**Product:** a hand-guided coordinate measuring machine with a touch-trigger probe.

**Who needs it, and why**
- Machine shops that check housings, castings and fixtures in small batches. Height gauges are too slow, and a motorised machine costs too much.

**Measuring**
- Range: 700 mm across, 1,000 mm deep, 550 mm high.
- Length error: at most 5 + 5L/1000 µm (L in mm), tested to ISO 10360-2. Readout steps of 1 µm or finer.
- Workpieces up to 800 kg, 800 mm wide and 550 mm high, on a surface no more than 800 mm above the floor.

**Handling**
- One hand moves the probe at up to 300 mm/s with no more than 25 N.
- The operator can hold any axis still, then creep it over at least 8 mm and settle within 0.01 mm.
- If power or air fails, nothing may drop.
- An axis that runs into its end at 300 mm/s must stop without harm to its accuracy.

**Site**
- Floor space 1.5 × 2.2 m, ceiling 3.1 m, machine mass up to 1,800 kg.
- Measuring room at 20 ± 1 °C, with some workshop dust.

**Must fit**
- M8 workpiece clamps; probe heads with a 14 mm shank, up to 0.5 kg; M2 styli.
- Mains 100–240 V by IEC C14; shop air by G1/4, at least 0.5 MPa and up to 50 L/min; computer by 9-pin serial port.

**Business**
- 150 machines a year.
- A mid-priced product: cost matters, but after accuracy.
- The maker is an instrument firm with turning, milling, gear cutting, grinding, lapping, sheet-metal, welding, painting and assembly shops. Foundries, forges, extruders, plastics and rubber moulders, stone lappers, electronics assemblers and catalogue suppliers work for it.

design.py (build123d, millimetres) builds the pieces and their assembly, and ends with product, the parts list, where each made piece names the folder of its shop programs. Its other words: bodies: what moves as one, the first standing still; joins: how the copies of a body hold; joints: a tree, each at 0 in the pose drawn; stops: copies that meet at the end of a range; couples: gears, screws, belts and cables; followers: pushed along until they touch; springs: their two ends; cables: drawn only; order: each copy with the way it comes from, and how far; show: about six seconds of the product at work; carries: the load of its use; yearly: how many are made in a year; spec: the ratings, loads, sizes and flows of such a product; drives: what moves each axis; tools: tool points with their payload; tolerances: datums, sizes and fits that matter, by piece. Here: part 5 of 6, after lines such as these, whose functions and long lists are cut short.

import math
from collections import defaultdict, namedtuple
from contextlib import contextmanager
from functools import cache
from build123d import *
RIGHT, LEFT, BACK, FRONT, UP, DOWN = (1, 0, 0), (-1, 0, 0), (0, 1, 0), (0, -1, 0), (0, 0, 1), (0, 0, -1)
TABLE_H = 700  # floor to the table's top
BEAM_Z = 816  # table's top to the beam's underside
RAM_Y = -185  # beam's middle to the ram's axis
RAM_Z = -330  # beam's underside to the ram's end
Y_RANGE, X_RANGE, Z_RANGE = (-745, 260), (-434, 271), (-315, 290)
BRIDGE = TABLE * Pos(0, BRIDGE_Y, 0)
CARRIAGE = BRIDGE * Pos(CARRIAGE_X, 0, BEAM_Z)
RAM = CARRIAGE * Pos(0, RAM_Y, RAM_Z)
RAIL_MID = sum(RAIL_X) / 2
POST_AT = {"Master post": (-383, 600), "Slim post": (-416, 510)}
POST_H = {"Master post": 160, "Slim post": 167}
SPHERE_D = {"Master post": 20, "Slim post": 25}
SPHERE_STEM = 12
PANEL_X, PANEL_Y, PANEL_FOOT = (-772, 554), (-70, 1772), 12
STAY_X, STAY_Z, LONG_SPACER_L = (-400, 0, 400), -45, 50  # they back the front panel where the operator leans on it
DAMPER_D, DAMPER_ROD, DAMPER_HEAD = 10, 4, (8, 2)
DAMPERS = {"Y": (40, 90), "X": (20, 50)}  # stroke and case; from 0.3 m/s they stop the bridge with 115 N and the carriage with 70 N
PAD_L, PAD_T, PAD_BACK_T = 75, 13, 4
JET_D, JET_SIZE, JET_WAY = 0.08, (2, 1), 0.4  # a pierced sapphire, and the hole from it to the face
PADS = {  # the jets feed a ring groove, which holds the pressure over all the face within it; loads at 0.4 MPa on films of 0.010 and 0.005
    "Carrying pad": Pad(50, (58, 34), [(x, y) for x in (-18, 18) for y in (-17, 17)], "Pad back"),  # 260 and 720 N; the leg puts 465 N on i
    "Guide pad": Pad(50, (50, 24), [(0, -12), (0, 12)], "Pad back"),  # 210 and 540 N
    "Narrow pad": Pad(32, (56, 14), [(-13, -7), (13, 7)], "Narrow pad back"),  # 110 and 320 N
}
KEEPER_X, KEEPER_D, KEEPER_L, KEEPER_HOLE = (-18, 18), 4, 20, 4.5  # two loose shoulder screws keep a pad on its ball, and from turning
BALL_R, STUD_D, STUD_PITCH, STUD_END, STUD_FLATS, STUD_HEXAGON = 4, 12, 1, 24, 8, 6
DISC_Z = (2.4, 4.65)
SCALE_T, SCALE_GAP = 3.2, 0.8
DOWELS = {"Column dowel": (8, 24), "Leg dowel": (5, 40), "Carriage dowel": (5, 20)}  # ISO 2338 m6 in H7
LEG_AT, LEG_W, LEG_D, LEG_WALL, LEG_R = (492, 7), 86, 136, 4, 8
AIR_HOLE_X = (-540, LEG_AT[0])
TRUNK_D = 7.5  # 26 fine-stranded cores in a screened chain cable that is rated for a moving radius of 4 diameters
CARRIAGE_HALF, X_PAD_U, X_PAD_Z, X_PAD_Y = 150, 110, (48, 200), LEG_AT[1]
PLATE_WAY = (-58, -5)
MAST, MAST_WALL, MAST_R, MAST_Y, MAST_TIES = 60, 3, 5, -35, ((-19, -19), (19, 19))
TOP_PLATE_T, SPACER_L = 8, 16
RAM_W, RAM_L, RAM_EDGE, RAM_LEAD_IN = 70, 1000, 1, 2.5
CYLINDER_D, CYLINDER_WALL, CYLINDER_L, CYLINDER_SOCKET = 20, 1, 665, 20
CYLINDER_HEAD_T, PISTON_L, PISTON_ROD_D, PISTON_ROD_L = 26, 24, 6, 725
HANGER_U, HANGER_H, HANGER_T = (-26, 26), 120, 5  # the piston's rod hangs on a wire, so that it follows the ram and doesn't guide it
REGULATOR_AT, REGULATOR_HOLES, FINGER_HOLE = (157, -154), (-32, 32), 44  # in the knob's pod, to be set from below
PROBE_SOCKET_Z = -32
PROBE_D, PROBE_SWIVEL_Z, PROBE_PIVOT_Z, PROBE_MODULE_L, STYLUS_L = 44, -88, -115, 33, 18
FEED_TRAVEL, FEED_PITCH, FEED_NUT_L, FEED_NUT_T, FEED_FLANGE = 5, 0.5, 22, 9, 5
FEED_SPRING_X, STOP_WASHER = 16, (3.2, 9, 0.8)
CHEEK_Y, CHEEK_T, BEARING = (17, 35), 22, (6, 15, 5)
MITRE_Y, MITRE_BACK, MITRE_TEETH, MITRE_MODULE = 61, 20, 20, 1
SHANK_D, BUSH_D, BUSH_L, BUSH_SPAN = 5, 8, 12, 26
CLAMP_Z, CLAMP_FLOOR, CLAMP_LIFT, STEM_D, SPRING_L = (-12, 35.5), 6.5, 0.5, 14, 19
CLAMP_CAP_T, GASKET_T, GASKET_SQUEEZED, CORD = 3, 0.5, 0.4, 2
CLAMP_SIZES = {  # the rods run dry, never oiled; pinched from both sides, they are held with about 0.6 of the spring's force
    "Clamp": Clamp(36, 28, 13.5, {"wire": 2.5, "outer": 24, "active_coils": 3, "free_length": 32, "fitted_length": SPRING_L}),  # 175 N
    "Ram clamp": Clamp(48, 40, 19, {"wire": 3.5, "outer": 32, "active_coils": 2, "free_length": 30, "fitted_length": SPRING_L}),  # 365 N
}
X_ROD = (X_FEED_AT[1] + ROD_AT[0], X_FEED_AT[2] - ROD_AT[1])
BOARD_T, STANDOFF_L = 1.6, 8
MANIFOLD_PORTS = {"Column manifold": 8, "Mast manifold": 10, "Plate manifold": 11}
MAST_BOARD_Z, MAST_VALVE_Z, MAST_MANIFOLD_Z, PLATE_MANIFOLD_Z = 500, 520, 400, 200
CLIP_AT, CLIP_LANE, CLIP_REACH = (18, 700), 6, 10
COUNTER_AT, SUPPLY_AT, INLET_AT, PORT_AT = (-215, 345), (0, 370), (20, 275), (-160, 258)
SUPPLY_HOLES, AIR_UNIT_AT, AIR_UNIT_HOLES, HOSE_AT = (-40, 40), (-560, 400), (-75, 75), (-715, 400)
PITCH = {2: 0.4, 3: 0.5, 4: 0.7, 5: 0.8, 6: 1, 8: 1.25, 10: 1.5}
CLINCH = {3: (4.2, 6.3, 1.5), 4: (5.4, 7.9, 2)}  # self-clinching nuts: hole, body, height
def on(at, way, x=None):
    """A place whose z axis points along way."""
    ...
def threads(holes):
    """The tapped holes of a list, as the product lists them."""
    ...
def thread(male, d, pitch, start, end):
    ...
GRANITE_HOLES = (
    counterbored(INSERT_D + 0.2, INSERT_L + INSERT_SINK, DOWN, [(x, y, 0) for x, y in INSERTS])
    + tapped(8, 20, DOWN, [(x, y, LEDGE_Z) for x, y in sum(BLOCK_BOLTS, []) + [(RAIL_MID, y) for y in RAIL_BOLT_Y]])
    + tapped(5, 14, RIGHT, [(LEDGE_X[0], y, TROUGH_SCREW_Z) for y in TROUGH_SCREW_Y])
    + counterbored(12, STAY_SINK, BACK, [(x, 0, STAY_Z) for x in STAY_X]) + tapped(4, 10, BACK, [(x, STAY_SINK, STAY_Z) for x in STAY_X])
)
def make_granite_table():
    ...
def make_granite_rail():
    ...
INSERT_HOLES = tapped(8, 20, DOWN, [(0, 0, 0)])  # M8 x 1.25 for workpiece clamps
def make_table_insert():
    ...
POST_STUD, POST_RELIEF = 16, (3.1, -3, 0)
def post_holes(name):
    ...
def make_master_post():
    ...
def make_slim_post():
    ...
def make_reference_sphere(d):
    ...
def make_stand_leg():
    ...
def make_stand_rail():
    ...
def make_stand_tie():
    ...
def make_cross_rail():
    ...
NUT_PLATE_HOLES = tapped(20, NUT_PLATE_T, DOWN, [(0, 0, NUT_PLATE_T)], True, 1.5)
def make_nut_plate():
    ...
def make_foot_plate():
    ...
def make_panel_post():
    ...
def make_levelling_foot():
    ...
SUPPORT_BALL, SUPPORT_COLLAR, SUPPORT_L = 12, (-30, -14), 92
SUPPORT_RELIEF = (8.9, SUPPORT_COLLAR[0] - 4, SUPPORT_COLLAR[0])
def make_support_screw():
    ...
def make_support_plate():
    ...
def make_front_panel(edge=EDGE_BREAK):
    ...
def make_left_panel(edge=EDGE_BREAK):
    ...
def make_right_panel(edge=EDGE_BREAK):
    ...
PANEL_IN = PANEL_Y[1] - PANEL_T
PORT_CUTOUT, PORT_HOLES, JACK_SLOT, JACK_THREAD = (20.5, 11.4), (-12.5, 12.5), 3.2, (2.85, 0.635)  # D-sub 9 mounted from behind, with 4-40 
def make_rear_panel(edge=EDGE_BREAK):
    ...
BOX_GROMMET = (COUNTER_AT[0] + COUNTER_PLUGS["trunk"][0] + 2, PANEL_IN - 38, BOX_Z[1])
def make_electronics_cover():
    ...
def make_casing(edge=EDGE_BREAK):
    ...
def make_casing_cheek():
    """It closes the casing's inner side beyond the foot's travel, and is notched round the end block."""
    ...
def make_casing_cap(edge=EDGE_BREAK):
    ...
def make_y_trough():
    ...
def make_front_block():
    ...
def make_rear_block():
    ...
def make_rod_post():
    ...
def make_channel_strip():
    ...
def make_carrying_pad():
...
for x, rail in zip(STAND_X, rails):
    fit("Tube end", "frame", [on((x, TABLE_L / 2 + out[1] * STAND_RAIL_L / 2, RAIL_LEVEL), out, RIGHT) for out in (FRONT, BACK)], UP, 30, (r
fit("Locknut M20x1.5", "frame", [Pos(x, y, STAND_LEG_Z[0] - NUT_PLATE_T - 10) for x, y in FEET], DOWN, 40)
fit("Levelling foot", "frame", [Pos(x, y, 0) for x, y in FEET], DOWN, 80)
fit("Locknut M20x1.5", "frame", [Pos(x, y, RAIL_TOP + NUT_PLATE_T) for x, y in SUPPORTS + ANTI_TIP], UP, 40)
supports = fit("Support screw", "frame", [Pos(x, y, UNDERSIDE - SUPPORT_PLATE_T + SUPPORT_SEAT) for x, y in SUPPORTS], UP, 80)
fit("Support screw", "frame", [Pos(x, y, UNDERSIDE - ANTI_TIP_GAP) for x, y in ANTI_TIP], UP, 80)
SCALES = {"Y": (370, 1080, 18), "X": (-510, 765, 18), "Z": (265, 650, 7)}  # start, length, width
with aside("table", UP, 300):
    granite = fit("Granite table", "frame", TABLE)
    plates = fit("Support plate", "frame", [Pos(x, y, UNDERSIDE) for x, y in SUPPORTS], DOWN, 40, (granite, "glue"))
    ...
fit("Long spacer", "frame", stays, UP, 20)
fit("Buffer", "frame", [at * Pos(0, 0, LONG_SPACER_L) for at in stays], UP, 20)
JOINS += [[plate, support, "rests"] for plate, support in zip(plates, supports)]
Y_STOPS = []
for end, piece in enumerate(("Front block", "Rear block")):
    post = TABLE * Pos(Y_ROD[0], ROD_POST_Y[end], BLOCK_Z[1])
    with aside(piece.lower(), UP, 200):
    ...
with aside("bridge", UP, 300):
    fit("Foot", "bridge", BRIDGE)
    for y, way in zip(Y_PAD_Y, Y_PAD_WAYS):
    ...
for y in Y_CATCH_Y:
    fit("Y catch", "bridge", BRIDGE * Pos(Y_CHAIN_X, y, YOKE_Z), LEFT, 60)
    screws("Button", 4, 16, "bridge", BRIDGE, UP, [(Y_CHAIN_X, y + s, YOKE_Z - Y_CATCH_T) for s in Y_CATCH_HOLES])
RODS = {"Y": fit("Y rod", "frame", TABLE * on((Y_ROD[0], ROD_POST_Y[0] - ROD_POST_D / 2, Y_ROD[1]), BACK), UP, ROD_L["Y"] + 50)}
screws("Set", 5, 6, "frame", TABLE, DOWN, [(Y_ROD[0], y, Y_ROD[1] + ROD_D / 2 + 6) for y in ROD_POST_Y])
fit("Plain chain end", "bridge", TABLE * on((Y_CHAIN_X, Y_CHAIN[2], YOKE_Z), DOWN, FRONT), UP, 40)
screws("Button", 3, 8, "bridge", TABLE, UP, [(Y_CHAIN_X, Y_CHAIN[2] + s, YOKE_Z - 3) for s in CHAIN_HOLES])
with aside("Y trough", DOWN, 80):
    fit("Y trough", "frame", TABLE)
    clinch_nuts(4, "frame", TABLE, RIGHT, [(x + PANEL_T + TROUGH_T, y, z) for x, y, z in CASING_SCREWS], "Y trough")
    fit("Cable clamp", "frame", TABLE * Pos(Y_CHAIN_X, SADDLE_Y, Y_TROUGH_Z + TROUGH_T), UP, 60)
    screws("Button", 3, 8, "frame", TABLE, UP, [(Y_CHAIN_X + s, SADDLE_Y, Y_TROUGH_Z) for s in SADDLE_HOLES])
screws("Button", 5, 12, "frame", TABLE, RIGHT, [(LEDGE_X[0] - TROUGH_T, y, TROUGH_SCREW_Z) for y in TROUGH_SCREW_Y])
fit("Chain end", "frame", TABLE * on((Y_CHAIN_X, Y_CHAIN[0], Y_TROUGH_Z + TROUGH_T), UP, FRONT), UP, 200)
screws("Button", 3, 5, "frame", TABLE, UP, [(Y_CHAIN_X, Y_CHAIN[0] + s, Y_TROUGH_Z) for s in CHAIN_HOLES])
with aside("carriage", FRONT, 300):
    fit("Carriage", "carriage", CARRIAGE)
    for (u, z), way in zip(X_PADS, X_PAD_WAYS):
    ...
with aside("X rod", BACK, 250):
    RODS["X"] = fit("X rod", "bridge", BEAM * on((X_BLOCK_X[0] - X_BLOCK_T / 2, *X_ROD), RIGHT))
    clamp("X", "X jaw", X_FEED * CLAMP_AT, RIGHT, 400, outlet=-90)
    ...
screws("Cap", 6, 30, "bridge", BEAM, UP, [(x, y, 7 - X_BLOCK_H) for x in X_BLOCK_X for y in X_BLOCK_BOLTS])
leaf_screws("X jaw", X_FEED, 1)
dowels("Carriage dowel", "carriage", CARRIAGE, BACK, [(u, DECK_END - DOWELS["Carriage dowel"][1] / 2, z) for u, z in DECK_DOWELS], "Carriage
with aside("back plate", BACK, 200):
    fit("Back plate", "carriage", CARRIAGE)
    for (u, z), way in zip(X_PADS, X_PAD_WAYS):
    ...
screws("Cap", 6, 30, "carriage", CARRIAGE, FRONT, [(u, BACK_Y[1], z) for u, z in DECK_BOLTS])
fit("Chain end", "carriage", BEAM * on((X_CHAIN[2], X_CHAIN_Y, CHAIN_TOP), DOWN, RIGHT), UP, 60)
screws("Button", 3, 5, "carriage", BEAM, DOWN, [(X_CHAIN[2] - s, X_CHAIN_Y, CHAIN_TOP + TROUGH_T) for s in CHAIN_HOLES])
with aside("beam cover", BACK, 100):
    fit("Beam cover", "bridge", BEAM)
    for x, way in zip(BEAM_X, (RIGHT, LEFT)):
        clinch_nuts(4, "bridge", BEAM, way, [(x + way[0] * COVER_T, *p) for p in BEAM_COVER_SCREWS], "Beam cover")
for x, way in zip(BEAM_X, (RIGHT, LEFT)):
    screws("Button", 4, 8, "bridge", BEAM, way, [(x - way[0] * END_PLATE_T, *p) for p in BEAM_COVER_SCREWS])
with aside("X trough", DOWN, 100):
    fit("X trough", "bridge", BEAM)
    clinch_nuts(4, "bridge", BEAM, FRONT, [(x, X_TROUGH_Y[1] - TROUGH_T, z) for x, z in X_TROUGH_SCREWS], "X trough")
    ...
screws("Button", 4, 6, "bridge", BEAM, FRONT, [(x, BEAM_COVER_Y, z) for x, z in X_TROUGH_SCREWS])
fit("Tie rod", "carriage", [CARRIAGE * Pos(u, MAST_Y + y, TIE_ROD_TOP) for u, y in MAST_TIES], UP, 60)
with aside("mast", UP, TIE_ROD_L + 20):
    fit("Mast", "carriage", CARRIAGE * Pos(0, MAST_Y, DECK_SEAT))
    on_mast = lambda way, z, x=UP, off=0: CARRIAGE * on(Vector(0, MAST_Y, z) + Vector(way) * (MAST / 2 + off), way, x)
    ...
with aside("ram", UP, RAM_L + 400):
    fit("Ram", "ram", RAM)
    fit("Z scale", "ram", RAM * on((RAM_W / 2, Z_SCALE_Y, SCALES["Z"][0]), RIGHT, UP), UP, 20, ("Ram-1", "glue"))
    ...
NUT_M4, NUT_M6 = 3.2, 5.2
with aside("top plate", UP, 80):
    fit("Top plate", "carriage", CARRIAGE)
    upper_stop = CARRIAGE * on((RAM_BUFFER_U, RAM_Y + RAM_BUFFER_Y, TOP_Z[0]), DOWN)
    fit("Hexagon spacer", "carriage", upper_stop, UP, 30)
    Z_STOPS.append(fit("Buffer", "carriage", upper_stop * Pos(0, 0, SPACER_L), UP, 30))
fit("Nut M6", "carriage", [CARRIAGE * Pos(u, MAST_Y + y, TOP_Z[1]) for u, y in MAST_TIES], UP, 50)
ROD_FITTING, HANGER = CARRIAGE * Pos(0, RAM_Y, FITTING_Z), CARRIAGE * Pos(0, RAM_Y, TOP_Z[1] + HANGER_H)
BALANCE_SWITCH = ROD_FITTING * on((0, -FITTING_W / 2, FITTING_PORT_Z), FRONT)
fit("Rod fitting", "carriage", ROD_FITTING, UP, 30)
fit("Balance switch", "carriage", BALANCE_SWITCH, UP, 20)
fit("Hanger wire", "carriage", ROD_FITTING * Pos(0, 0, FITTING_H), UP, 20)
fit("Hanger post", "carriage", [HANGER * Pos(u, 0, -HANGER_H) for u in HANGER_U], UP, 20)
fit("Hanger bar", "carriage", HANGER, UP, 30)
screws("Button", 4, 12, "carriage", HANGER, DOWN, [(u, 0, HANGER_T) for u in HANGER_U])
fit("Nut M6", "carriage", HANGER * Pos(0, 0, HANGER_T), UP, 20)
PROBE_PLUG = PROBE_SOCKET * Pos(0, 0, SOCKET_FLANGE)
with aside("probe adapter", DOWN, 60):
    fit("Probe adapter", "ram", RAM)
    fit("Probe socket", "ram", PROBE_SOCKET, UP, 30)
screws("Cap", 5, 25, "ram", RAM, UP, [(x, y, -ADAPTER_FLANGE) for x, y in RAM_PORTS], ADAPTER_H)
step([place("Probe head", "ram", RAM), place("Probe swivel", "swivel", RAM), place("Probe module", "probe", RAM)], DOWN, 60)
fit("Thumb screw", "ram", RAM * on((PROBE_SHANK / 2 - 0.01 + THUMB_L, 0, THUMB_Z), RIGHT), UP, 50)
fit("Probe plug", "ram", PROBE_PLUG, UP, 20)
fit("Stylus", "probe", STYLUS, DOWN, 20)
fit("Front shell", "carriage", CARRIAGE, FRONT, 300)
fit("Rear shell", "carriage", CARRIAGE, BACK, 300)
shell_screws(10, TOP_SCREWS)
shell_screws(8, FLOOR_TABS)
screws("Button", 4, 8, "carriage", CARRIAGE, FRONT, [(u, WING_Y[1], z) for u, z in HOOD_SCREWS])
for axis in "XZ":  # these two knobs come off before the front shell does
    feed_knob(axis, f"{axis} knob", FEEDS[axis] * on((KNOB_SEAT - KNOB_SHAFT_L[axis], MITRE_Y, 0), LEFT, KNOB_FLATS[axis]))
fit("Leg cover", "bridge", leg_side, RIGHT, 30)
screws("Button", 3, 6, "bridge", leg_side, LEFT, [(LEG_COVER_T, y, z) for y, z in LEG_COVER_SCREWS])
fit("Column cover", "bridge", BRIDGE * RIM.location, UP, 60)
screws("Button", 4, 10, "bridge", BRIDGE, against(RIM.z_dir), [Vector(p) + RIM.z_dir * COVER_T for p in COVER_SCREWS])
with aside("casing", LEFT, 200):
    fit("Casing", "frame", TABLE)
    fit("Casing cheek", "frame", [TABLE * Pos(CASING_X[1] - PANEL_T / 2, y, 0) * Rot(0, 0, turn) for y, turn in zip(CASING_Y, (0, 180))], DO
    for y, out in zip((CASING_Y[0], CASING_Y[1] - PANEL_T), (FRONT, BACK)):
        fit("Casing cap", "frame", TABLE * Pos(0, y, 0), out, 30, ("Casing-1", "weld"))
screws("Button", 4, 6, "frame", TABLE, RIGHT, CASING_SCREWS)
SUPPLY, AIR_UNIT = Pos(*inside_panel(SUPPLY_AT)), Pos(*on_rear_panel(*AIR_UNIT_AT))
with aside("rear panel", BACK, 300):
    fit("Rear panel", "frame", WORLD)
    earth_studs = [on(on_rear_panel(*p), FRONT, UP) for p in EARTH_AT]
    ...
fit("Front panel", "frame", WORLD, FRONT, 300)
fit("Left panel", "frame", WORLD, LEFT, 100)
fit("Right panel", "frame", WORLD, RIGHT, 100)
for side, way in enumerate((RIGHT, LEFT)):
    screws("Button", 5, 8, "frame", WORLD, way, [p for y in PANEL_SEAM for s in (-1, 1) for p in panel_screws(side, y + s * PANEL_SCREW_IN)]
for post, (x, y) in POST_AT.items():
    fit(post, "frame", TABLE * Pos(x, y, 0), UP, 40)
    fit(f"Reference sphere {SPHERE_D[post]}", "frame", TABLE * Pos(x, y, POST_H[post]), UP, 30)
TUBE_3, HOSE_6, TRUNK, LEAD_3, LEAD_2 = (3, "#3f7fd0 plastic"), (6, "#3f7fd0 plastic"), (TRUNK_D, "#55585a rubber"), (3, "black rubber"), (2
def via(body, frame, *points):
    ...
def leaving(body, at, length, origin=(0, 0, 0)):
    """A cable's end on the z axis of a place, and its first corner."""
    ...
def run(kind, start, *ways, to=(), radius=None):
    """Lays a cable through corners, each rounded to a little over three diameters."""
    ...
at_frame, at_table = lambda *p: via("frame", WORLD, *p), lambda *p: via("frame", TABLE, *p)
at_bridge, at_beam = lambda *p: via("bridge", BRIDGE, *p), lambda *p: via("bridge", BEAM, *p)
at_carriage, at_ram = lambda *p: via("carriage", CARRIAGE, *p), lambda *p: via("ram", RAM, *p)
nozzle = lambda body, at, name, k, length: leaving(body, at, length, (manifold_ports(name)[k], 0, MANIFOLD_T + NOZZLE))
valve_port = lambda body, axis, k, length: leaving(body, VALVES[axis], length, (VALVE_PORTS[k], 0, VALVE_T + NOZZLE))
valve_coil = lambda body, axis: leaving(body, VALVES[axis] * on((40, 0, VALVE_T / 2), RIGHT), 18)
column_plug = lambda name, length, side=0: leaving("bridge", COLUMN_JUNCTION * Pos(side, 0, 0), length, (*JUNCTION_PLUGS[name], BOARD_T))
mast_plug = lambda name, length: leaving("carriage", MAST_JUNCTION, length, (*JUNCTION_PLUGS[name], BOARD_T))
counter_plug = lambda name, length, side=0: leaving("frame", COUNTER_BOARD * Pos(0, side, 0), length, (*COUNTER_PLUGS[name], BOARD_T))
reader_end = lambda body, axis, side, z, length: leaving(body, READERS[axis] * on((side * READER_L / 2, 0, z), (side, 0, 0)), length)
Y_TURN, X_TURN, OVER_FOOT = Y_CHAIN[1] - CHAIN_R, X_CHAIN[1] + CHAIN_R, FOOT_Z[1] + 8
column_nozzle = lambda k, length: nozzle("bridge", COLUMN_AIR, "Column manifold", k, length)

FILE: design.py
for pad, k, y, through_window in ((1, 1, -73, True), (2, 2, -59, True), (0, 3, -54, False), (3, 4, -46, False), (5, 5, -20, True), (4, 6, -10, True)):
    inlet = INLETS["bridge"][pad]
    tip = Vector(point(BRIDGE.inverse() * inlet))
    if through_window:
        way = at_bridge((tip.X, y, tip.Z), (tip.X, y, OVER_FOOT), (-598, y, OVER_FOOT))
    else:
        way = at_bridge((tip.X, y + 12 * (y - FOOT_WAY[1]), tip.Z), (FOOT_WAY[0] + 4, y, tip.Z), (FOOT_WAY[0] + 4, y, 100))
    run(TUBE_3, via("bridge", inlet, (0, 0, 0)), way, to=column_nozzle(k, 103 if through_window else 80))
run(TUBE_3, leaving("bridge", INLETS["bridge"][6], LEG_TUBE_Y - PAD_L / 2 - BARB_L),
    at_bridge((LEG_AT[0], LEG_AT[1] + LEG_TUBE_Y, 650), (*LEG_AT, 750), (*LEG_AT, BEAM_Z + 30), (AIR_HOLE_X[0], LEG_AT[1], BEAM_Z + 30), (AIR_HOLE_X[0], LEG_AT[1], 760), (-610, 0, 680)),
    to=column_nozzle(7, 115))
run(TUBE_3, column_nozzle(0, 25), to=valve_port("bridge", "Y", 1, 29))
run(TUBE_3, leaving("Y jaw", INLETS["Y clamp"][0], 50), to=valve_port("bridge", "Y", 0, 70))

# ---- Tubes to the carriage's pads, the X and Z clamps and the counterbalance
mast_nozzle = lambda k, length: nozzle("carriage", MAST_AIR, "Mast manifold", k, length)
plate_nozzle = lambda k, length: nozzle("carriage", PLATE_AIR, "Plate manifold", k, length)
for k, (pad, u) in enumerate(((0, -55), (3, -52), (14, -52), (1, 49), (2, 55), (4, 52), (15, 49), (16, 55))):
    inlet = INLETS["carriage"][pad]
    _, y, z = point(CARRIAGE.inverse() * inlet)
    level, across = 303 + 3.5 * k, min(y, 7 + 2.5 * k)
    over_deck = [(u, y, level)] + [(u, across, level)] * (across < y) + [(-66, across, level)] * (u > 0)
    run(TUBE_3, via("carriage", inlet, (0, 0, 0)), at_carriage((u, y, z), *over_deck), to=mast_nozzle(k, 14 + 1.5 * k))
BEHIND_RAM, BESIDE_RAM = RAM_Y + RAM_W / 2 + 16, RAM_W / 2 + 10
for level, first, ports in ((0, 5, (6, 4, 2, 1, 9)), (1, 10, (7, 5, 3, 8))):
    z = PLATE_MANIFOLD_Z + (-20, 20)[level]
    for inlet, (face, _), k in zip(INLETS["carriage"][first:], Z_PADS[level], ports):
        u, y, _ = point(CARRIAGE.inverse() * inlet)
        port = manifold_ports("Plate manifold")[k]
        wide = math.copysign(BESIDE_RAM + 16, port)
        round_ram = {BACK: [], FRONT: [(u, y, z), (wide, y, z), (wide, BEHIND_RAM, z), (port, BEHIND_RAM, z)]}.get(
            face, [(u, y, z), (face[0] * (BESIDE_RAM + 2), BEHIND_RAM - 5, z), (port, BEHIND_RAM, z)])
        run(TUBE_3, leaving("carriage", inlet, 12), at_carriage(*round_ram), to=plate_nozzle(k, 17 if round_ram else 26))
under_beam = PLATE_WAY[0], X_PAD_Y, PLATE_WAY[1]
run(TUBE_3, via("carriage", INLETS["carriage"][17], (0, 0, 0)), at_carriage(under_beam, (PLATE_WAY[0], -108, PLATE_WAY[1]), (-44, -108, 50), (-44, -108, 130), (-50, -129, 165)), to=plate_nozzle(0, 12))
run(TUBE_3, mast_nozzle(9, 17), to=valve_port("carriage", "X", 0, 21))
run(TUBE_3, mast_nozzle(8, 23), at_carriage((-74, -78, 462), (-36, -78, 462), (-8, -68, 462), (68, -68, 462)), to=valve_port("carriage", "Z", 0, 21))
regulator_port = lambda y: leaving("carriage", REGULATOR * on((15 + NOZZLE, y, REGULATOR_PORT_Z), RIGHT), 25)
run(TUBE_3, plate_nozzle(10, 12), at_carriage((74, -129, 200), (76, -108, 165), (REGULATOR_AT[0] - 7, -107, 120)), to=regulator_port(-7))
run(HOSE_6, regulator_port(7), at_carriage((REGULATOR_AT[0] + 7, -107, 285), (62, -107, 368), (62, -107, TOP_Z[1] + 24)),
    to=leaving("carriage", ROD_FITTING * on((0, FITTING_W / 2 + NOZZLE, FITTING_PORT_Z), BACK), 32))
run(TUBE_3, valve_port("carriage", "X", 1, 14), at_carriage((-61, -70, 525), (-49, -70, 400), (-49, -70, X_ROD[1] - CLAMP_TOP - ELBOW[0])), to=leaving("X jaw", INLETS["X clamp"][0], 30))
LOOP_Y, LOOP_BOTTOM, OVER_RAM = (MAST_Y - MAST / 2 - CLIP_REACH, -111), 512, RAM_L + 45


def z_loop(u, arch):
    """It arches into the clip on the mast, hangs between mast and ram, and rises to the ram's head."""
    fixed = at_carriage((u + 24, LOOP_Y[0], CLIP_AT[1] + arch), (u, LOOP_Y[0], CLIP_AT[1] + arch), (u, LOOP_Y[0], LOOP_BOTTOM))
    return fixed + via("ram", CARRIAGE, (u, LOOP_Y[1], LOOP_BOTTOM), (u, LOOP_Y[1], RAM_Z + OVER_RAM))


run(TUBE_3, valve_port("carriage", "Z", 1, 14), z_loop(CLIP_AT[0] + CLIP_LANE, 30), at_ram((56, 20, OVER_RAM)), to=leaving("ram", INLETS["Z clamp"][0], 13))

# ---- Leads
run(LEAD_3, mast_plug("probe", 18), at_carriage((64, 22, 600), (64, LOOP_Y[0], CLIP_AT[1] + 55)), z_loop(CLIP_AT[0] - CLIP_LANE, 55),
    at_ram((*PROBE_WAY, OVER_RAM), (*PROBE_WAY, PROBE_SOCKET_Z + PROBE_SOCKET_THREAD[0] / 2)))
run(LEAD_3, leaving("ram", PROBE_PLUG * on((PLUG_DROP, 0, PLUG_L - 6), RIGHT), 30), at_ram((0, PROBE_D / 2, PROBE_SOCKET_Z - PLUG_DROP - 30)))
run(LEAD_2, leaving("carriage", BALANCE_SWITCH, 14, (0, 0, BALANCE_SWITCH_L)), at_carriage((-58, -234, TOP_Z[1] + 18), (-58, -135, TOP_Z[1] + 18), (-58, -135, 900), (-58, 22, 620)), to=mast_plug("balance", 18))
run(LEAD_3, reader_end("carriage", "X", 1, -5, 44), at_carriage((-52, -74.5, 200), (-52, -74.5, 340), (-80, -70, 400), (-80, 24, 460)), to=mast_plug("X head", 20))
run(LEAD_3, reader_end("carriage", "Z", 1, -14, 11), at_carriage((40, -108, 280), (40, -108, 360), (60, -20, 440), (50, 26, 480)), to=mast_plug("Z head", 22))
run(LEAD_3, reader_end("bridge", "Y", -1, -14, 14), at_bridge((RAIL_MID, -66, OVER_FOOT), (-592, -66, OVER_FOOT), (-630, -66, 300)), to=column_plug("Y head", 140))
for axis, side in (("X", -1), ("Z", 1)):
    run(LEAD_2, valve_coil("carriage", axis), at_carriage((side * 42, 20, MAST_VALVE_Z + 58)), to=mast_plug(f"{axis} valve", 15))
run(LEAD_2, valve_coil("bridge", "Y"), at_bridge((-560, -100, 270), (-560, -60, 400)), to=column_plug("Y valve", 60))
for k, axis in enumerate("ZYX"):
    for piece, side in (("Clamp switch", -2.5), ("Clamp lamp", 2.5)):
        lane = -566 - 7 * k + 0.7 * side
        run(LEAD_2, leaving("bridge", PLACES[piece][k] * on((0, 0, -22), DOWN), 14), at_bridge((lane, -205, 300), (lane, -190, 380)), to=column_plug(f"{axis} switch", 75 + 8 * k, side))
terminal = lambda k, length: leaving("frame", SUPPLY * on((20 - 10 * k, -23, 14 - SUPPLY_SIZE[2] / 2), DOWN), length)
inlet_pin = lambda x, z, length: leaving("frame", on((INLET_AT[0] + x, PANEL_Y[1] - INLET_DEPTH, INLET_AT[1] + z), FRONT), length)
BROWN, BLUE, GREEN, RED = ((2, f"{colour} plastic") for colour in ("#6b4226", "#2a4fa0", "#4aa03c", "#c0281e"))
earth_lug = lambda k, length: leaving("frame", PLACES["Earth terminal"][k] * on((LUG_L, 0, 1.8), RIGHT), length)
run(BROWN, inlet_pin(-14, 6, 12), to=terminal(2, 30))
run(BLUE, inlet_pin(-4, 6, 12), to=terminal(1, 30))
run(GREEN, inlet_pin(10, 0, 14), at_frame((50, PANEL_IN - 40, 295)), to=earth_lug(0, 14))
run(GREEN, terminal(0, 24), at_frame((60, PANEL_IN - 14, 319)), to=earth_lug(1, 36))
for kind, k, side in ((RED, 3, 2.5), (LEAD_2, 4, -2.5)):
    run(kind, terminal(k, 26 - 5 * (k - 3)), at_frame((-80, PANEL_IN - 23, 317 + 5 * (k - 3))), to=counter_plug("supply", 22, side))
run((4, "#55585a rubber"), counter_plug("serial", 30), to=leaving("frame", on((PORT_AT[0], PANEL_Y[1] - 14, PORT_AT[1]), FRONT), 27))
run(LEAD_3, counter_plug("pressure", 28.4), at_frame((BOX_GROMMET[0] + 4.5, BOX_GROMMET[1], 410), (BOX_GROMMET[0] + 4.5, BOX_GROMMET[1], 485), (-690, 1745, 485), (HOSE_AT[0] + 1, 1748, HOSE_AT[1] + 5),
    (HOSE_AT[0] + 1, 1788, HOSE_AT[1] + 5), (-690, 1800, 475)), to=leaving("frame", AIR_UNIT, 22, (-84, AIR_UNIT_Y, 54)))


# ================================================================ Parts list

PALE, DARK, BLACK = "#e4e4de paint", "#4c4e4e paint", "#1c1c1e paint"
TUBING, SHEET, ALUMINIUM, EXTRUDED, CAST, ALUMINIUM_SHEET = "mild steel S235", "steel DC01", "aluminium 6061-T6", "aluminium 6063-T6", "aluminium A356", "aluminium 5052-H32"
SCREW_STEEL, ALLOY_STEEL, STAINLESS, BRONZE = "free-cutting steel 11SMnPb30", "alloy steel 42CrMo4", "stainless steel 303", "phosphor bronze"
STUD_THREAD = lambda start: [thread(True, STUD_D, STUD_PITCH, start, STUD_END)]
FEED_THREADS = [thread(True, 6, FEED_PITCH, *FEED_THREAD), thread(True, 6, FEED_PITCH, *LOCK_THREAD)]
POST_THREADS = lambda name: [thread(True, 8, PITCH[8], -POST_STUD, POST_RELIEF[1]), *threads(post_holes(name))]

MADE = {  # material, finish, and the threads that meet another made piece
    "Stand rail": (TUBING, DARK), "Stand tie": (TUBING, DARK), "Stand leg": (TUBING, DARK), "Cross rail": (TUBING, DARK),
    "Foot plate": (TUBING, DARK, threads(NUT_PLATE_HOLES)), "Panel post": (TUBING, DARK), "Nut plate": (TUBING, DARK, threads(NUT_PLATE_HOLES)),
    "Support screw": (ALLOY_STEEL, "blackened steel", [thread(True, 20, 1.5, -SUPPORT_L, SUPPORT_RELIEF[1])]), "Support plate": (ALLOY_STEEL, "blackened steel"),
    "Front panel": (SHEET, DARK), "Left panel": (SHEET, DARK), "Right panel": (SHEET, DARK), "Rear panel": (SHEET, DARK),
    "Electronics cover": ("galvanised steel DX51D", "zinc steel"),
    "Table insert": (STAINLESS, "stainless steel", threads(INSERT_HOLES)),
    "Master post": (SCREW_STEEL, "blackened steel", POST_THREADS("Master post")), "Slim post": (STAINLESS, "stainless steel", POST_THREADS("Slim post")),
    "Channel strip": ("rubber", "black rubber"),
    "Front block": (ALUMINIUM, "#5a5d60 paint"), "Rear block": (ALUMINIUM, "#5a5d60 paint"), "Rod post": (SCREW_STEEL, "blackened steel"),
    "Casing": (SHEET, PALE), "Casing cheek": (SHEET, PALE), "Casing cap": (SHEET, PALE), "Y trough": ("galvanised steel DX51D", "zinc steel"),
    **{piece: (ALUMINIUM, "#55575a aluminium") for piece in (*PADS, "Pad back", "Narrow pad back")}, "Ball seat": ("bearing steel 100Cr6", "steel"),
    "Ball stud": ("steel C45", "blackened steel", STUD_THREAD(BALL_STUD_PROFILE[3][1])), "Spring stud": (SCREW_STEEL, "blackened steel", STUD_THREAD(DISC_Z[1])),
    "Ball pin": ("steel C45", "blackened steel"),
    "Foot": (EXTRUDED, PALE, threads(FOOT_HOLES)), "Foot cap": (SHEET, PALE), "Y catch": (TUBING, "zinc steel"),
    "Column": (CAST, PALE, threads(COLUMN_HOLES)), "Column cover": (ALUMINIUM_SHEET, PALE),

    "Leg": (EXTRUDED, PALE), "Leg cover": (ALUMINIUM_SHEET, PALE), "Leg sole": (ALUMINIUM, PALE, threads(LEG_SOLE_HOLES)), "Leg head": (EXTRUDED, PALE),
    "Beam": (EXTRUDED, "#9fabb8 aluminium"), "End plate": (ALUMINIUM_SHEET, PALE), "Beam cover": (ALUMINIUM_SHEET, PALE),
    "X trough": (SHEET, DARK), "Name plate": (ALUMINIUM_SHEET, BLACK), "X end block": (ALUMINIUM, "#1c1c1e aluminium"),
    "Reader strap": ("stainless steel 304", "stainless steel"), "Reader shim": ("stainless steel 304", "stainless steel"),
    "Carriage": (CAST, "aluminium", threads(CARRIAGE_HOLES)), "Back plate": (ALUMINIUM, "aluminium", threads(BACK_HOLES)), "X catch": (ALUMINIUM, "aluminium", threads(X_CATCH_HOLES)),
    "Chain angle": ("galvanised steel DX51D", "zinc steel"),
    "Lower guide": (ALUMINIUM, "aluminium", threads(guide_holes(0))), "Upper guide": (ALUMINIUM, "aluminium", threads(guide_holes(1))),
    "Mast": (EXTRUDED, "aluminium"), "Top plate": (ALUMINIUM, "aluminium"), "Hanger bar": ("stainless steel 304", "stainless steel"),
    "Front shell": ("ABS", "#e4e4de plastic"), "Rear shell": ("ABS", "#e4e4de plastic"), "Cover floor": (ALUMINIUM_SHEET, PALE),
    "Ram": (EXTRUDED, "#7b7c82 aluminium"), "Ram head": (ALUMINIUM, "aluminium", threads(RAM_HEAD_HOLES)), "Probe adapter": (ALUMINIUM, "#1c1c1e aluminium"),
    "Cylinder head": (BRONZE, "bronze", [thread(True, 16, 1, CYLINDER_HEAD_RELIEF[2], CYLINDER_HEAD_PROFILE[-1][1])]),
    "Piston": (BRONZE, "bronze", threads(PISTON_HOLES)),
    "Piston rod": ("stainless steel 304", "stainless steel", [thread(True, 6, 1, 0, PISTON_ROD_THREADS[0]), thread(True, 6, 1, PISTON_ROD_L - PISTON_ROD_THREADS[1], PISTON_ROD_L)]),
    "X rod": ("stainless steel 304", "stainless steel"), "Y rod": ("steel C45", "blackened steel"), "Z rod": ("stainless steel 304", "stainless steel"),
    **{f"{size} {piece}": words for size in CLAMP_SIZES for piece, words in (
        ("body", (ALUMINIUM, "aluminium")), ("plunger", (BRONZE, "bronze")), ("spring", ("spring steel", "steel")),
        ("gasket", ("rubber NBR", "black rubber")), ("cap", (ALUMINIUM_SHEET, "aluminium")))},
    "Leaf": ("stainless spring steel 301", "stainless steel"), "Bearing retainer": ("stainless steel 304", "stainless steel"), "Feed spring": ("spring steel", "steel"),
    "Feed nut": (BRONZE, "bronze", threads(FEED_NUT_HOLES)), "Feed screw": (STAINLESS, "stainless steel", FEED_THREADS), "Y feed screw": (STAINLESS, "stainless steel", FEED_THREADS),
    "Gear block": (ALUMINIUM, "aluminium"), "Y feed post": (ALUMINIUM, "aluminium"), "Z feed angle": (TUBING, "zinc steel"),
    "X knob shaft": (STAINLESS, "stainless steel"), "Z knob shaft": (STAINLESS, "stainless steel"), "Knob": ("acetal (POM)", "black plastic"),
    "Counter board": ("FR4", "green plastic"), "Junction board": ("FR4", "green plastic"),
}


def unit(name, material, finish, grams, screwed=None, **words):
    return {"bought": name, "material": material, "finish": finish, "grams": grams, **({"threads": screwed} if screwed else {}), **words}


def male(d, length, pitch=None):
    return [thread(True, d, pitch or PITCH[d], 0, -length)]


GRANITE, PROBE = "#5b5d60 stone", "hand-indexed touch-trigger probe head with lock, shank 14"
SLIDE = "miniature ball slide, size 9, long preloaded block on a tapped rail of 50"
BOUGHT = {
    "Granite table": unit("lapped granite table 1100 x 1720 x 200 with ledge and bonded threads", "granite", GRANITE, 1190000, threads(GRANITE_HOLES)),
    "Granite rail": unit("lapped granite straightedge 55 x 88 x 1525", "granite", GRANITE, 21000),
    "Levelling foot": unit("levelling foot 90, M20x1.5", "steel", "zinc steel", 1000, [thread(True, 20, 1.5, 32, 100)]),
    **{f"Reference sphere {d}": unit(f"ceramic reference sphere {d} on a stem M6", "ceramic", "white plastic", 1.5 * d, male(6, 8)) for d in SPHERE_D.values()},
    "Locknut M20x1.5": {"bought": "ISO4035 M20x1.5"}, "Locknut M12x1": {"bought": "ISO4035 M12x1"}, "Locknut M6x0.5": {"bought": "ISO4035 M6x0.5"},
    "Nut M6": {"bought": "ISO4032 M6"}, "Earth nut": {"bought": "ISO4032 M4"}, "Earth stud": {"bought": f"STUD M4x{EARTH_STUD_L}"},
    **{piece: {"bought": f"ISO2338 {d}x{length}"} for piece, (d, length) in DOWELS.items()},
    "Tie rod": {"bought": f"ROD M6x{TIE_ROD_L}"}, **{f"Clinch nut M{d}": {"bought": f"CLINCH M{d}"} for d in CLINCH},
    **{f"{size} seal": {"bought": f"ORING {clamp.bore - 2 * CORD}x{CORD}"} for size, clamp in CLAMP_SIZES.items()},
    "Bearing outer ring": {"bought": "BEARING 696"}, "Bearing inner ring": {"bought": "BEARING 696"},
    "Disc springs": unit("disc spring stack 10 x 5.2 x 0.5, four in series", "spring steel", "blackened steel", 1),
    "Light disc springs": unit("disc spring stack 10 x 5.2 x 0.4, four in series", "spring steel", "blackened steel", 0.8),
    "Shoulder screw": unit(f"shoulder screw {KEEPER_D} x {KEEPER_L}, M3", "stainless steel", "stainless steel", 3, male(3, PAD_BACK_T)),
    "Jet": unit(f"sapphire orifice {JET_D}, {JET_SIZE[0]} x {JET_SIZE[1]}", "ceramic", "clear", 0.01),
    "Slide rail": unit(SLIDE, "stainless steel", "stainless steel", 19, threads(SLIDE_RAIL_THREADS)), "Slide block": unit(SLIDE, "stainless steel", "stainless steel", 26, threads(SLIDE_BLOCK_THREADS)),
    **{f"{axis} damper{part}": unit(f"hydraulic damper cartridge {DAMPER_D} x {case}, stroke {stroke}, with return spring", "steel", "steel", grams)
       for axis, (stroke, case) in DAMPERS.items() for part, grams in (("", case / 3), (" rod", stroke / 5))},
    "Stop washer": unit("washer ISO 7093 M3", "stainless steel", "stainless steel", 0.3),
    "Thumb screw": unit("knurled thumb screw M6x34", "steel", "black plastic", 14, male(6, THUMB_L)),
    "Cylinder tube": unit(f"honed cylinder tube 22 x 1, bore 20 H7, {CYLINDER_L} long", "stainless steel", "stainless steel", 345),
    "Knob bush": unit("sintered bronze bush 5 x 8 x 12", "bronze", "bronze", 2.5),
    "Mitre gear": unit("mitre gear, module 1, 20 teeth, bore 5", "brass", "brass", 18, threads(MITRE_SET_SCREW)),
    "Buffer": unit("polyurethane buffer 15 x 20 with stud M4", "rubber", "black rubber", 6, male(4, 8)),
    "Beam plug": unit("rubber blanking plug 18", "rubber", "#9fabb8 rubber", 2), "Grommet": unit("rubber grommet 18 x 14", "rubber", "black rubber", 1),
    "Tube end": unit("rubber insert for square tube 80 x 6", "rubber", "black rubber", 36),
    "Board spacer": unit("hexagon spacer M3x8", "brass", "brass", 1, [thread(False, 3, 0.5, 0, STANDOFF_L)]),
    "Board stud": unit("hexagon spacer M3x8 with stud", "brass", "brass", 1, [thread(False, 3, 0.5, STANDOFF_L, 1.5), *male(3, 5)]),
    "Hexagon spacer": unit("hexagon spacer M4x16 with stud", "brass", "brass", 4, [thread(False, 4, 0.7, SPACER_L, 1.5), *male(4, 6)]),
    **{piece: unit(f"hexagon spacer M4x{length} with stud", "brass", "brass", length / 4, [thread(False, 4, 0.7, length, length - 10), *male(4, 6)])
       for piece, length in (("Long spacer", LONG_SPACER_L), ("Hanger post", HANGER_H))},
    "Hose barb": unit("barbed fitting M3 for 3 mm tube", "brass", "brass", 1, male(3, 3.5)),
    "Hose elbow": unit("barbed swivel elbow M3 for 3 mm tube", "brass", "brass", 1, male(3, 2.8)),
    "Rod fitting": unit("tee block M6 and M5 with a barb for 6 mm hose", "brass", "brass", 35, threads(ROD_FITTING_THREADS)),
    "Balance switch": unit("pressure switch M5, closed above 0.19 MPa, 24 V 0.5 A", "brass", "brass", 15, male(5, 4)),
    "Hanger wire": unit(f"wire rope 1.5 x {WIRE_L} with swaged studs M6", "stainless steel", "stainless steel", 10, [*male(6, WIRE_STUDS[0]), thread(True, 6, 1, WIRE_L, WIRE_L + WIRE_STUDS[1])]),
    **{piece: unit(f"air {piece.lower()}, {ports} outlets for 3 mm tube", "aluminium", "aluminium", 70) for piece, ports in MANIFOLD_PORTS.items()},
    "Clamp valve": unit("3/2 solenoid valve 24 V 1 W, normally shut", "aluminium", "black plastic", 30),
    "Balance regulator": unit("precision relieving regulator 0.01 to 0.4 MPa with bracket", "aluminium", "#d8d8d4 paint", 140, threads(REGULATOR_THREADS)),
    "Air unit": unit("air service unit G1/4: shut-off valve, separator, mist filter, regulator 0.4 MPa, pressure switch 0.35 MPa 24 V 0.5 A", "aluminium", "#d8d8d4 paint", 1300, threads(AIR_UNIT_THREADS)),
    **{f"{axis} scale": unit(f"glass scale {length} x {width}, 20 um pitch, with reference mark, on elastic tape", "glass", "#b4b6b0 glass", round(length * width * SCALE_T / 400)) for axis, (_, length, width) in SCALES.items()},
    "Read head": unit("optical read head 5 V 100 mA, RS-422 in steps of 0.5 um, with reference pulse", "zinc", "black plastic", 45, threads(READER_THREADS)),
    "Chain end": unit("steel end bracket of an energy chain 32 x 15, tapped", "steel", "blackened steel", 35, threads(CHAIN_THREADS)),
    "Plain chain end": unit("steel end bracket of an energy chain 32 x 15, plain", "steel", "blackened steel", 35),
    "Cable clamp": unit(f"twin cable clamp for 6 and {TRUNK_D} mm, tapped M3", "PA6", "black plastic", 8, threads(SADDLE_THREADS)),
    "Cable clip": unit("twin cable clip for 3 mm", "PA6", "black plastic", 3),
    "Toothed washer": unit("toothed lock washer DIN 6797 A 4.3", "spring steel", "zinc steel", 0.1),
    "Earth terminal": unit("ring terminal M4", "copper", "tin", 1), "Spacer ring": unit("spacer ring 6 x 8 x 1", "steel", "steel", 0.2),
    "Power supply": unit("enclosed power supply 100-240 V to 24 V 1.5 A", "aluminium", "aluminium", 230, threads(SUPPLY_THREADS)),
    "Mains inlet": unit("IEC C14 inlet with two-pole switch and 1 A fuse, 250 V", "PA6", "black plastic", 30),
    "Serial port": unit("D-sub 9 socket", "steel", "zinc steel", 8, threads(PORT_THREADS)),
    "Jack post": unit("D-sub jack post 4-40 UNC", "brass", "nickel", 0.6, [*male(JACK_THREAD[0], JACK_POST[1], JACK_THREAD[1]), thread(False, *JACK_THREAD, JACK_POST[0], JACK_POST[0] - 4)]),
    "Probe socket": unit("panel socket M8, 3 poles, thread M10x0.75", "brass", "nickel", 9,
                         [*male(PROBE_SOCKET_THREAD[0], PROBE_SOCKET_THREAD[2], PROBE_SOCKET_THREAD[1]), thread(True, 8, 1, SOCKET_FLANGE, SOCKET_FLANGE + SOCKET_NOSE)]),
    "Probe plug": unit("angled keyed plug M8, 3 poles", "PA6", "black plastic", 6, [thread(False, 8, 1, 0, SOCKET_NOSE)]),
    "Clamp switch": unit("latching push button switch M12, 24 V", "PA6", "black plastic", 8, male(12, 14, 1)),
    "Clamp lamp": unit("LED indicator M8 with resistor, 24 V 10 mA", "PA6", "#23302a plastic", 4, male(8, 14, 0.75)),
    "Probe head": unit(PROBE, "aluminium", "#1c1c1e aluminium", 120), "Probe swivel": unit(PROBE, "aluminium", "#1c1c1e aluminium", 90),
    "Probe module": unit(PROBE, "stainless steel", "#55575a steel", 40, threads(STYLUS_THREAD)),
    "Stylus": unit("stylus M2 x 18 with ruby ball 4", "stainless steel", "stainless steel", 1, [thread(True, 2, PITCH[2], 0, 3)]),
}
STANDARDS = {"Cap": "ISO4762", "Button": "ISO7380", "Countersunk": "ISO10642", "Set": "ISO4026"}
BOUGHT |= {piece: {"bought": f"{STANDARDS[piece.split()[0]]} {piece.split()[-1]}"} for piece in PLACES if piece.split()[0] in STANDARDS}

# ================================================================ Joints

AIR_BAR = 4
CLAMP_FORCE = {axis: round(AIR_BAR / 10 * math.pi * CLAMP_SIZES[size].bore ** 2 / 4) for axis, size in CLAMP_OF.items()}
TURNS = 360 * FEED_TRAVEL / FEED_PITCH
JOINTS, STOPS, COUPLES, FOLLOWERS = [], [], [], []
for axis, base, link, frame, way, travel, ends, buffers in (
    ("Y", "frame", "bridge", BRIDGE, BACK, Y_RANGE, foot_caps, Y_STOPS),
    ("X", "bridge", "carriage", CARRIAGE, RIGHT, X_RANGE, ["X catch-1"] * 2, X_STOPS),
    ("Z", "carriage", "ram", RAM, UP, Z_RANGE, ["Ram head-1"] * 2, Z_STOPS),
):
    # A slide carries its clamp along the rod. With the clamp shut, the feed moves the slide: on X and Y against the jaw, on Z with the rod.
    feed, parts, jaw = FEEDS[axis], FEED_PARTS[axis], f"{axis} jaw"
    holder, slides, feeds, sense = (base, (jaw, link), (base, jaw), 1) if axis == "Z" else (link, (base, jaw), (jaw, link), -1)
    along = heading(feed, BACK)
    JOINTS += [
        # holds_by names the shut clamp. With it open, the air in its cylinder carries the ram (0.21 MPa on 286 mm2)
        {"name": axis, "type": "slide", "on": slides[0], "moves": slides[1], "at": point(frame), "axis": list(way), "range": list(travel),
         "holds_by": [PLUNGERS[axis], RODS[axis]], "after": {f"{axis} release": CLAMP_LIFT}},
        {"name": f"{axis} feed", "type": "slide", "on": feeds[0], "moves": feeds[1], "at": point(feed), "axis": along, "range": [-FEED_TRAVEL, FEED_TRAVEL]},
        {"name": f"{axis} screw", "type": "hinge", "on": holder, "moves": f"{axis} screw", "at": point(feed, (0, BEARING_Y, 0)), "axis": along, "range": [-TURNS, TURNS]},
        {"name": f"{axis} release", "type": "slide", "on": slides[1], "moves": f"{axis} plunger", "at": point(CLAMPS[axis]),
         "axis": heading(CLAMPS[axis], DOWN), "range": [0, CLAMP_LIFT]},
    ]
    STOPS += [{"joint": axis, "at": end, "between": [copy, buffer]} for end, copy, buffer in zip(travel, ends, buffers)]
    STOPS += [{"joint": f"{axis} feed", "at": sense * end, "between": [parts["nut"], copy]} for end, copy in ((-FEED_TRAVEL, parts["washer"]), (FEED_TRAVEL, parts["screw"]))]
    STOPS += [{"joint": f"{axis} release", "at": end, "between": [PLUNGERS[axis], copy]} for end, copy in ((0, RODS[axis]), (CLAMP_LIFT, parts["clamp"]))]
    COUPLES.append({"follows": f"{axis} feed", "drive": f"{axis} screw", "ratio": -sense * FEED_PITCH / 360, "between": [parts["nut"], parts["screw"]]})
    if "gears" in parts:
        JOINTS.append({"name": f"{axis} knob", "type": "hinge", "on": holder, "moves": f"{axis} knob", "at": point(feed, (-MITRE_BACK, MITRE_Y, 0)),
                       "axis": heading(feed, RIGHT), "range": [-TURNS, TURNS]})
        COUPLES.append({"follows": f"{axis} screw", "drive": f"{axis} knob", "ratio": -1, "between": parts["gears"]})
for (axis, name, body, at, rod), buffer in zip(DAMPER_PARTS, Y_STOPS + X_STOPS):
    JOINTS.append({"name": name, "type": "slide", "on": body, "moves": name, "at": point(at), "axis": heading(at, UP), "range": [-DAMPERS[axis][0], 0]})
    FOLLOWERS.append({"joint": name, "between": [rod, buffer], "toward": 1})
PIVOT = point(RAM, (0, 0, PROBE_PIVOT_Z))
JOINTS += [
    {"name": "B", "type": "hinge", "on": "ram", "moves": "swivel", "at": PIVOT, "axis": list(UP), "range": [-180, 180], "holds_by": ["Probe head-1", "Probe swivel-1"]},
    {"name": "A", "type": "hinge", "on": "swivel", "moves": "probe", "at": PIVOT, "axis": list(LEFT), "range": [0, 90], "holds_by": ["Probe swivel-1", "Probe module-1"]},
]

REACH = PROBE_MODULE_L + STYLUS_L + SPHERE_D["Master post"] / 2
TOUCH = Vector(*POST_AT["Master post"], TABLE_H + POST_H["Master post"] + SPHERE_STEM + SPHERE_D["Master post"] / 2) + Vector(REACH, 0, 0) - Vector(PIVOT)
released = lambda lift: {f"{axis} release": lift for axis in "XYZ"}
SHOW = [
    {"move": released(CLAMP_LIFT), "seconds": 0.2},
    {"move": {"Y": -700, "X": 250, "Z": -290}, "seconds": 1.5},
    {"move": {"Y": -300, "X": -100, "Z": 150, "A": 90, "B": -90}, "seconds": 1.5},
    {"move": {"Y": TOUCH.Y, "X": TOUCH.X + 1, "Z": TOUCH.Z}, "seconds": 1.3},
    {"move": released(0), "seconds": 0.2},
    {"move": {"X knob": 720}, "seconds": 0.7, "steady": True},
    {"move": {**released(CLAMP_LIFT), "X knob": 0}, "seconds": 0.3},
    {"move": {"Y": 0, "X": 0, "Z": 0, "A": 0, "B": 0}, "seconds": 1.3},
    {"move": released(0), "seconds": 0.2},
]

if __name__ == "__main__":
    def placed(piece, shape):
        return [at * shape for at in PLACES[piece]]

    assembly = Compound(children=[
        *placed("Stand rail", make_stand_rail()),  # Stand rail
        *placed("Stand tie", make_stand_tie()),  # Stand tie
        *placed("Stand leg", make_stand_leg()),  # Stand leg
        *placed("Foot plate", make_foot_plate()),  # Foot plate
        *placed("Cross rail", make_cross_rail()),  # Cross rail
        *placed("Panel post", make_panel_post()),  # Panel post
        *placed("Nut plate", make_nut_plate()),  # Nut plate
        *placed("Tube end", make_tube_end()),  # Tube end
        *placed("Locknut M20x1.5", make_nut(20, 30, 10)),  # Locknut M20x1.5
        *placed("Levelling foot", make_levelling_foot()),  # Levelling foot
        *placed("Support screw", make_support_screw()),  # Support screw
        *placed("Granite table", make_granite_table()),  # Granite table
        *placed("Support plate", make_support_plate()),  # Support plate
        *placed("Table insert", make_table_insert()),  # Table insert
        *placed("Granite rail", make_granite_rail()),  # Granite rail
        *placed("Y scale", make_scale(*SCALES["Y"][1:])),  # Y scale
        *placed("Channel strip", make_channel_strip()),  # Channel strip
        *placed("Front block", make_front_block()),  # Front block
        *placed("Rod post", make_rod_post()),  # Rod post
        *placed("Buffer", make_buffer()),  # Buffer
        *placed("Rear block", make_rear_block()),  # Rear block
        *placed("Foot", make_foot()),  # Foot
        *placed("Ball stud", make_ball_stud()),  # Ball stud
        *placed("Locknut M12x1", make_nut(12, 18, 6)),  # Locknut M12x1
        *placed("Ball seat", make_ball_seat()),  # Ball seat
        *placed("Carrying pad", make_carrying_pad()),  # Carrying pad
        *placed("Pad back", make_pad_back()),  # Pad back
        *placed("Jet", make_ring(JET_D, *JET_SIZE)),  # Jet
        *placed("Hose barb", make_barb()),  # Hose barb
        *placed("Guide pad", make_guide_pad()),  # Guide pad
        *placed("Spring stud", make_spring_stud()),  # Spring stud
        *placed("Disc springs", make_disc_springs()),  # Disc springs
        *placed("Ball pin", make_ball_pin()),  # Ball pin
        *placed("Foot cap", make_foot_cap()),  # Foot cap
        *placed("Y damper", make_damper("Y")),  # Y damper
        *placed("Y damper rod", make_damper_rod("Y")),  # Y damper rod
        *placed("Column dowel", make_pin(*DOWELS["Column dowel"])),  # Column dowel
        *placed("Reader strap", make_reader_strap()),  # Reader strap
        *placed("Reader shim", make_reader_shim()),  # Reader shim
        *placed("Read head", make_read_head()),  # Read head
        *placed("Column", make_column()),  # Column
        *placed("Y feed post", make_y_feed_post()),  # Y feed post
        *placed("Bearing outer ring", make_ring(9.3, *BEARING[1:])),  # Bearing outer ring
        *placed("Bearing inner ring", make_ring(BEARING[0], 8.9, BEARING[2])),  # Bearing inner ring
        *placed("Bearing retainer", make_bearing_retainer()),  # Bearing retainer
        *placed("Y feed screw", make_y_feed_screw()),  # Y feed screw
        *placed("Spacer ring", make_ring(6.05, 8, 1)),  # Spacer ring
        *placed("Locknut M6x0.5", make_nut(6, 10, 3)),  # Locknut M6x0.5
        *placed("Feed nut", make_feed_nut()),  # Feed nut
        *placed("Slide rail", make_slide_rail()),  # Slide rail
        *placed("Slide block", make_slide_block()),  # Slide block
        *placed("Feed spring", make_feed_spring()),  # Feed spring
        *placed("Stop washer", make_ring(*STOP_WASHER)),  # Stop washer
        *placed("Shoulder screw", make_shoulder_screw()),  # Shoulder screw
        *placed("Leaf", make_leaf()),  # Leaf
        *placed("Clamp body", make_clamp_body()),  # Clamp body
        *placed("Clamp spring", make_clamp_spring()),  # Clamp spring
        *placed("Clamp plunger", make_clamp_plunger()),  # Clamp plunger
        *placed("Clamp seal", make_o_ring("Clamp")),  # Clamp seal
        *placed("Clamp gasket", make_clamp_gasket()),  # Clamp gasket
        *placed("Clamp cap", make_clamp_cap()),  # Clamp cap
        *placed("Countersunk screw M3x10", make_countersunk_screw()),  # Countersunk screw M3x10
        *placed("Hose elbow", make_elbow()),  # Hose elbow
        *placed("Knob", make_knob()),  # Knob
        *placed("Column manifold", make_manifold("Column manifold")),  # Column manifold
        *placed("Clamp valve", make_valve()),  # Clamp valve
        *placed("Junction board", make_junction_board()),  # Junction board
        *placed("Clamp switch", make_panel_button(12, 16)),  # Clamp switch
        *placed("Clamp lamp", make_panel_button(8, 11)),  # Clamp lamp
        *placed("Beam", make_beam()),  # Beam
        *placed("Leg sole", make_leg_sole()),  # Leg sole
        *placed("Leg", make_leg()),  # Leg
        *placed("Leg head", make_leg_head()),  # Leg head
        *placed("Leg dowel", make_pin(*DOWELS["Leg dowel"])),  # Leg dowel
        *placed("Leg cover", make_leg_cover()),  # Leg cover
        *placed("Beam plug", make_plug()),  # Beam plug
        *placed("X scale", make_scale(*SCALES["X"][1:])),  # X scale
        *placed("Name plate", make_name_plate()),  # Name plate
        *placed("End plate", make_end_plate()),  # End plate
        *placed("Y catch", make_y_catch()),  # Y catch
        *placed("Y rod", make_y_rod()),  # Y rod

        *placed("Plain chain end", make_chain_end(False)),  # Plain chain end
        *placed("Y trough", make_y_trough()),  # Y trough
        *placed("Clinch nut M4", make_clinch_nut(4)),  # Clinch nut M4
        *placed("Cable clamp", make_cable_clamp()),  # Cable clamp
        *placed("Chain end", make_chain_end(True)),  # Chain end
        *placed("Carriage", make_carriage()),  # Carriage
        *placed("Plate manifold", make_manifold("Plate manifold", feeds_on=False)),  # Plate manifold
        *placed("Lower guide", make_lower_guide()),  # Lower guide
        *placed("Carriage dowel", make_pin(*DOWELS["Carriage dowel"])),  # Carriage dowel
        *placed("Narrow pad", make_narrow_pad()),  # Narrow pad
        *placed("Narrow pad back", make_narrow_pad_back()),  # Narrow pad back
        *placed("Upper guide", make_upper_guide()),  # Upper guide
        *placed("Gear block", make_gear_block()),  # Gear block
        *placed("Feed screw", make_feed_screw()),  # Feed screw
        *placed("Knob bush", make_ring(SHANK_D + 0.03, BUSH_D + 0.03, BUSH_L)),  # Knob bush
        *placed("Mitre gear", make_mitre_gear()),  # Mitre gear
        *placed("X knob shaft", make_x_knob_shaft()),  # X knob shaft
        *placed("Z feed angle", make_z_feed_angle()),  # Z feed angle
        *placed("Cover floor", make_cover_floor()),  # Cover floor
        *placed("Z knob shaft", make_z_knob_shaft()),  # Z knob shaft
        *placed("Z rod", make_z_rod()),  # Z rod
        *placed("X rod", make_x_rod()),  # X rod
        *placed("X end block", make_x_end_block()),  # X end block
        *placed("Back plate", make_back_plate()),  # Back plate
        *placed("Light disc springs", make_disc_springs()),  # Light disc springs
        *placed("X catch", make_x_catch()),  # X catch
        *placed("X damper", make_damper("X")),  # X damper
        *placed("X damper rod", make_damper_rod("X")),  # X damper rod
        *placed("Chain angle", make_chain_angle()),  # Chain angle
        *placed("Hexagon spacer", make_spacer(4, SPACER_L, 6)),  # Hexagon spacer
        *placed("Long spacer", make_spacer(4, LONG_SPACER_L, 6, 10)),  # Long spacer
        *placed("Beam cover", make_beam_cover()),  # Beam cover
        *placed("X trough", make_x_trough()),  # X trough
        *placed("Tie rod", make_tie_rod()),  # Tie rod
        *placed("Mast", make_mast()),  # Mast
        *placed("Mast manifold", make_manifold("Mast manifold")),  # Mast manifold
        *placed("Cable clip", make_cable_clip()),  # Cable clip
        *placed("Board stud", make_spacer(3, STANDOFF_L, 5)),  # Board stud
        *placed("Ram", make_ram()),  # Ram
        *placed("Z scale", make_scale(*SCALES["Z"][1:])),  # Z scale
        *placed("Ram head", make_ram_head()),  # Ram head
        *placed("Cylinder head", make_cylinder_head()),  # Cylinder head
        *placed("Cylinder tube", make_cylinder_tube()),  # Cylinder tube
        *placed("Piston rod", make_piston_rod()),  # Piston rod
        *placed("Piston", make_piston()),  # Piston
        *placed("Ram clamp body", make_ram_clamp_body()),  # Ram clamp body
        *placed("Ram clamp spring", make_ram_clamp_spring()),  # Ram clamp spring
        *placed("Ram clamp plunger", make_ram_clamp_plunger()),  # Ram clamp plunger
        *placed("Ram clamp seal", make_o_ring("Ram clamp")),  # Ram clamp seal
        *placed("Ram clamp gasket", make_ram_clamp_gasket()),  # Ram clamp gasket
        *placed("Ram clamp cap", make_ram_clamp_cap()),  # Ram clamp cap
        *placed("Nut M6", make_nut(6, 10, NUT_M6)),  # Nut M6
        *placed("Top plate", make_top_plate()),  # Top plate
        *placed("Balance regulator", make_regulator()),  # Balance regulator
        *placed("Rod fitting", make_rod_fitting()),  # Rod fitting
        *placed("Balance switch", make_balance_switch()),  # Balance switch
        *placed("Hanger wire", make_hanger_wire()),  # Hanger wire
        *placed("Hanger post", make_spacer(4, HANGER_H, 6, 10)),  # Hanger post
        *placed("Hanger bar", make_hanger_bar()),  # Hanger bar
        *placed("Probe adapter", make_probe_adapter()),  # Probe adapter
        *placed("Probe socket", make_probe_socket()),  # Probe socket
        *placed("Probe plug", make_probe_plug()),  # Probe plug
        *placed("Probe head", make_probe_body()),  # Probe head
        *placed("Probe swivel", make_probe_swivel()),  # Probe swivel
        *placed("Probe module", make_probe_module()),  # Probe module
        *placed("Thumb screw", make_thumb_screw()),  # Thumb screw
        *placed("Stylus", make_stylus()),  # Stylus
        *placed("Front shell", make_front_shell()),  # Front shell
        *placed("Rear shell", make_rear_shell()),  # Rear shell
        *placed("Column cover", make_column_cover()),  # Column cover
        *placed("Casing", make_casing()),  # Casing
        *placed("Casing cheek", make_casing_cheek()),  # Casing cheek
        *placed("Casing cap", make_casing_cap()),  # Casing cap
        *placed("Rear panel", make_rear_panel()),  # Rear panel
        *placed("Earth stud", make_earth_stud()),  # Earth stud
        *placed("Clinch nut M3", make_clinch_nut(3)),  # Clinch nut M3
        *placed("Board spacer", make_spacer(3, STANDOFF_L, 0)),  # Board spacer
        *placed("Counter board", make_counter_board()),  # Counter board
        *placed("Power supply", make_power_supply()),  # Power supply
        *placed("Serial port", make_serial_port()),  # Serial port
        *placed("Jack post", make_jack_post()),  # Jack post
        *placed("Mains inlet", make_mains_inlet()),  # Mains inlet
        *placed("Earth nut", make_nut(4, 7, NUT_M4)),  # Earth nut
        *placed("Earth terminal", make_ring_terminal()),  # Earth terminal
        *placed("Toothed washer", make_toothed_washer()),  # Toothed washer
        *placed("Electronics cover", make_electronics_cover()),  # Electronics cover
        *placed("Grommet", make_grommet()),  # Grommet
        *placed("Air unit", make_air_unit()),  # Air unit
        *placed("Front panel", make_front_panel()),  # Front panel
        *placed("Left panel", make_left_panel()),  # Left panel
        *placed("Right panel", make_right_panel()),  # Right panel
        *placed("Master post", make_master_post()),  # Master post
        *placed("Reference sphere 20", make_reference_sphere(20)),  # Reference sphere 20
        *placed("Slim post", make_slim_post()),  # Slim post
        *placed("Reference sphere 25", make_reference_sphere(25)),  # Reference sphere 25
        *placed("Button screw M3x5", make_button_screw(3, 5)),  # Button screw M3x5
        *placed("Button screw M3x6", make_button_screw(3, 6)),  # Button screw M3x6
        *placed("Button screw M3x8", make_button_screw(3, 8)),  # Button screw M3x8
        *placed("Button screw M4x6", make_button_screw(4, 6)),  # Button screw M4x6
        *placed("Button screw M4x8", make_button_screw(4, 8)),  # Button screw M4x8
        *placed("Button screw M4x10", make_button_screw(4, 10)),  # Button screw M4x10
        *placed("Button screw M4x12", make_button_screw(4, 12)),  # Button screw M4x12
        *placed("Button screw M4x16", make_button_screw(4, 16)),  # Button screw M4x16
        *placed("Button screw M5x8", make_button_screw(5, 8)),  # Button screw M5x8
        *placed("Button screw M5x12", make_button_screw(5, 12)),  # Button screw M5x12
        *placed("Cap screw M3x8", make_cap_screw(3, 8)),  # Cap screw M3x8
        *placed("Cap screw M3x16", make_cap_screw(3, 16)),  # Cap screw M3x16
        *placed("Cap screw M3x20", make_cap_screw(3, 20)),  # Cap screw M3x20
        *placed("Cap screw M4x25", make_cap_screw(4, 25)),  # Cap screw M4x25
        *placed("Cap screw M5x16", make_cap_screw(5, 16)),  # Cap screw M5x16
        *placed("Cap screw M5x25", make_cap_screw(5, 25)),  # Cap screw M5x25
        *placed("Cap screw M5x35", make_cap_screw(5, 35)),  # Cap screw M5x35
        *placed("Cap screw M6x25", make_cap_screw(6, 25)),  # Cap screw M6x25
        *placed("Cap screw M6x30", make_cap_screw(6, 30)),  # Cap screw M6x30
        *placed("Cap screw M8x30", make_cap_screw(8, 30)),  # Cap screw M8x30
        *placed("Cap screw M8x70", make_cap_screw(8, 70)),  # Cap screw M8x70
        *placed("Cap screw M10x25", make_cap_screw(10, 25)),  # Cap screw M10x25
        *placed("Cap screw M10x50", make_cap_screw(10, 50)),  # Cap screw M10x50
        *placed("Set screw M3x5", make_set_screw(3, 5)),  # Set screw M3x5
        *placed("Set screw M3x6", make_set_screw(3, 6)),  # Set screw M3x6
        *placed("Set screw M5x6", make_set_screw(5, 6)),  # Set screw M5x6
    ])

product = {
    "name": "Bright-M 710 coordinate measuring machine",
    "yearly": 150,
    "pieces": {
        **{piece: {"folder": piece.lower().replace(" ", "_"), **dict(zip(("material", "finish", "threads"), words))} for piece, words in MADE.items()},
        **BOUGHT,
    },
    "bodies": BODIES,
    "joins": JOINS,
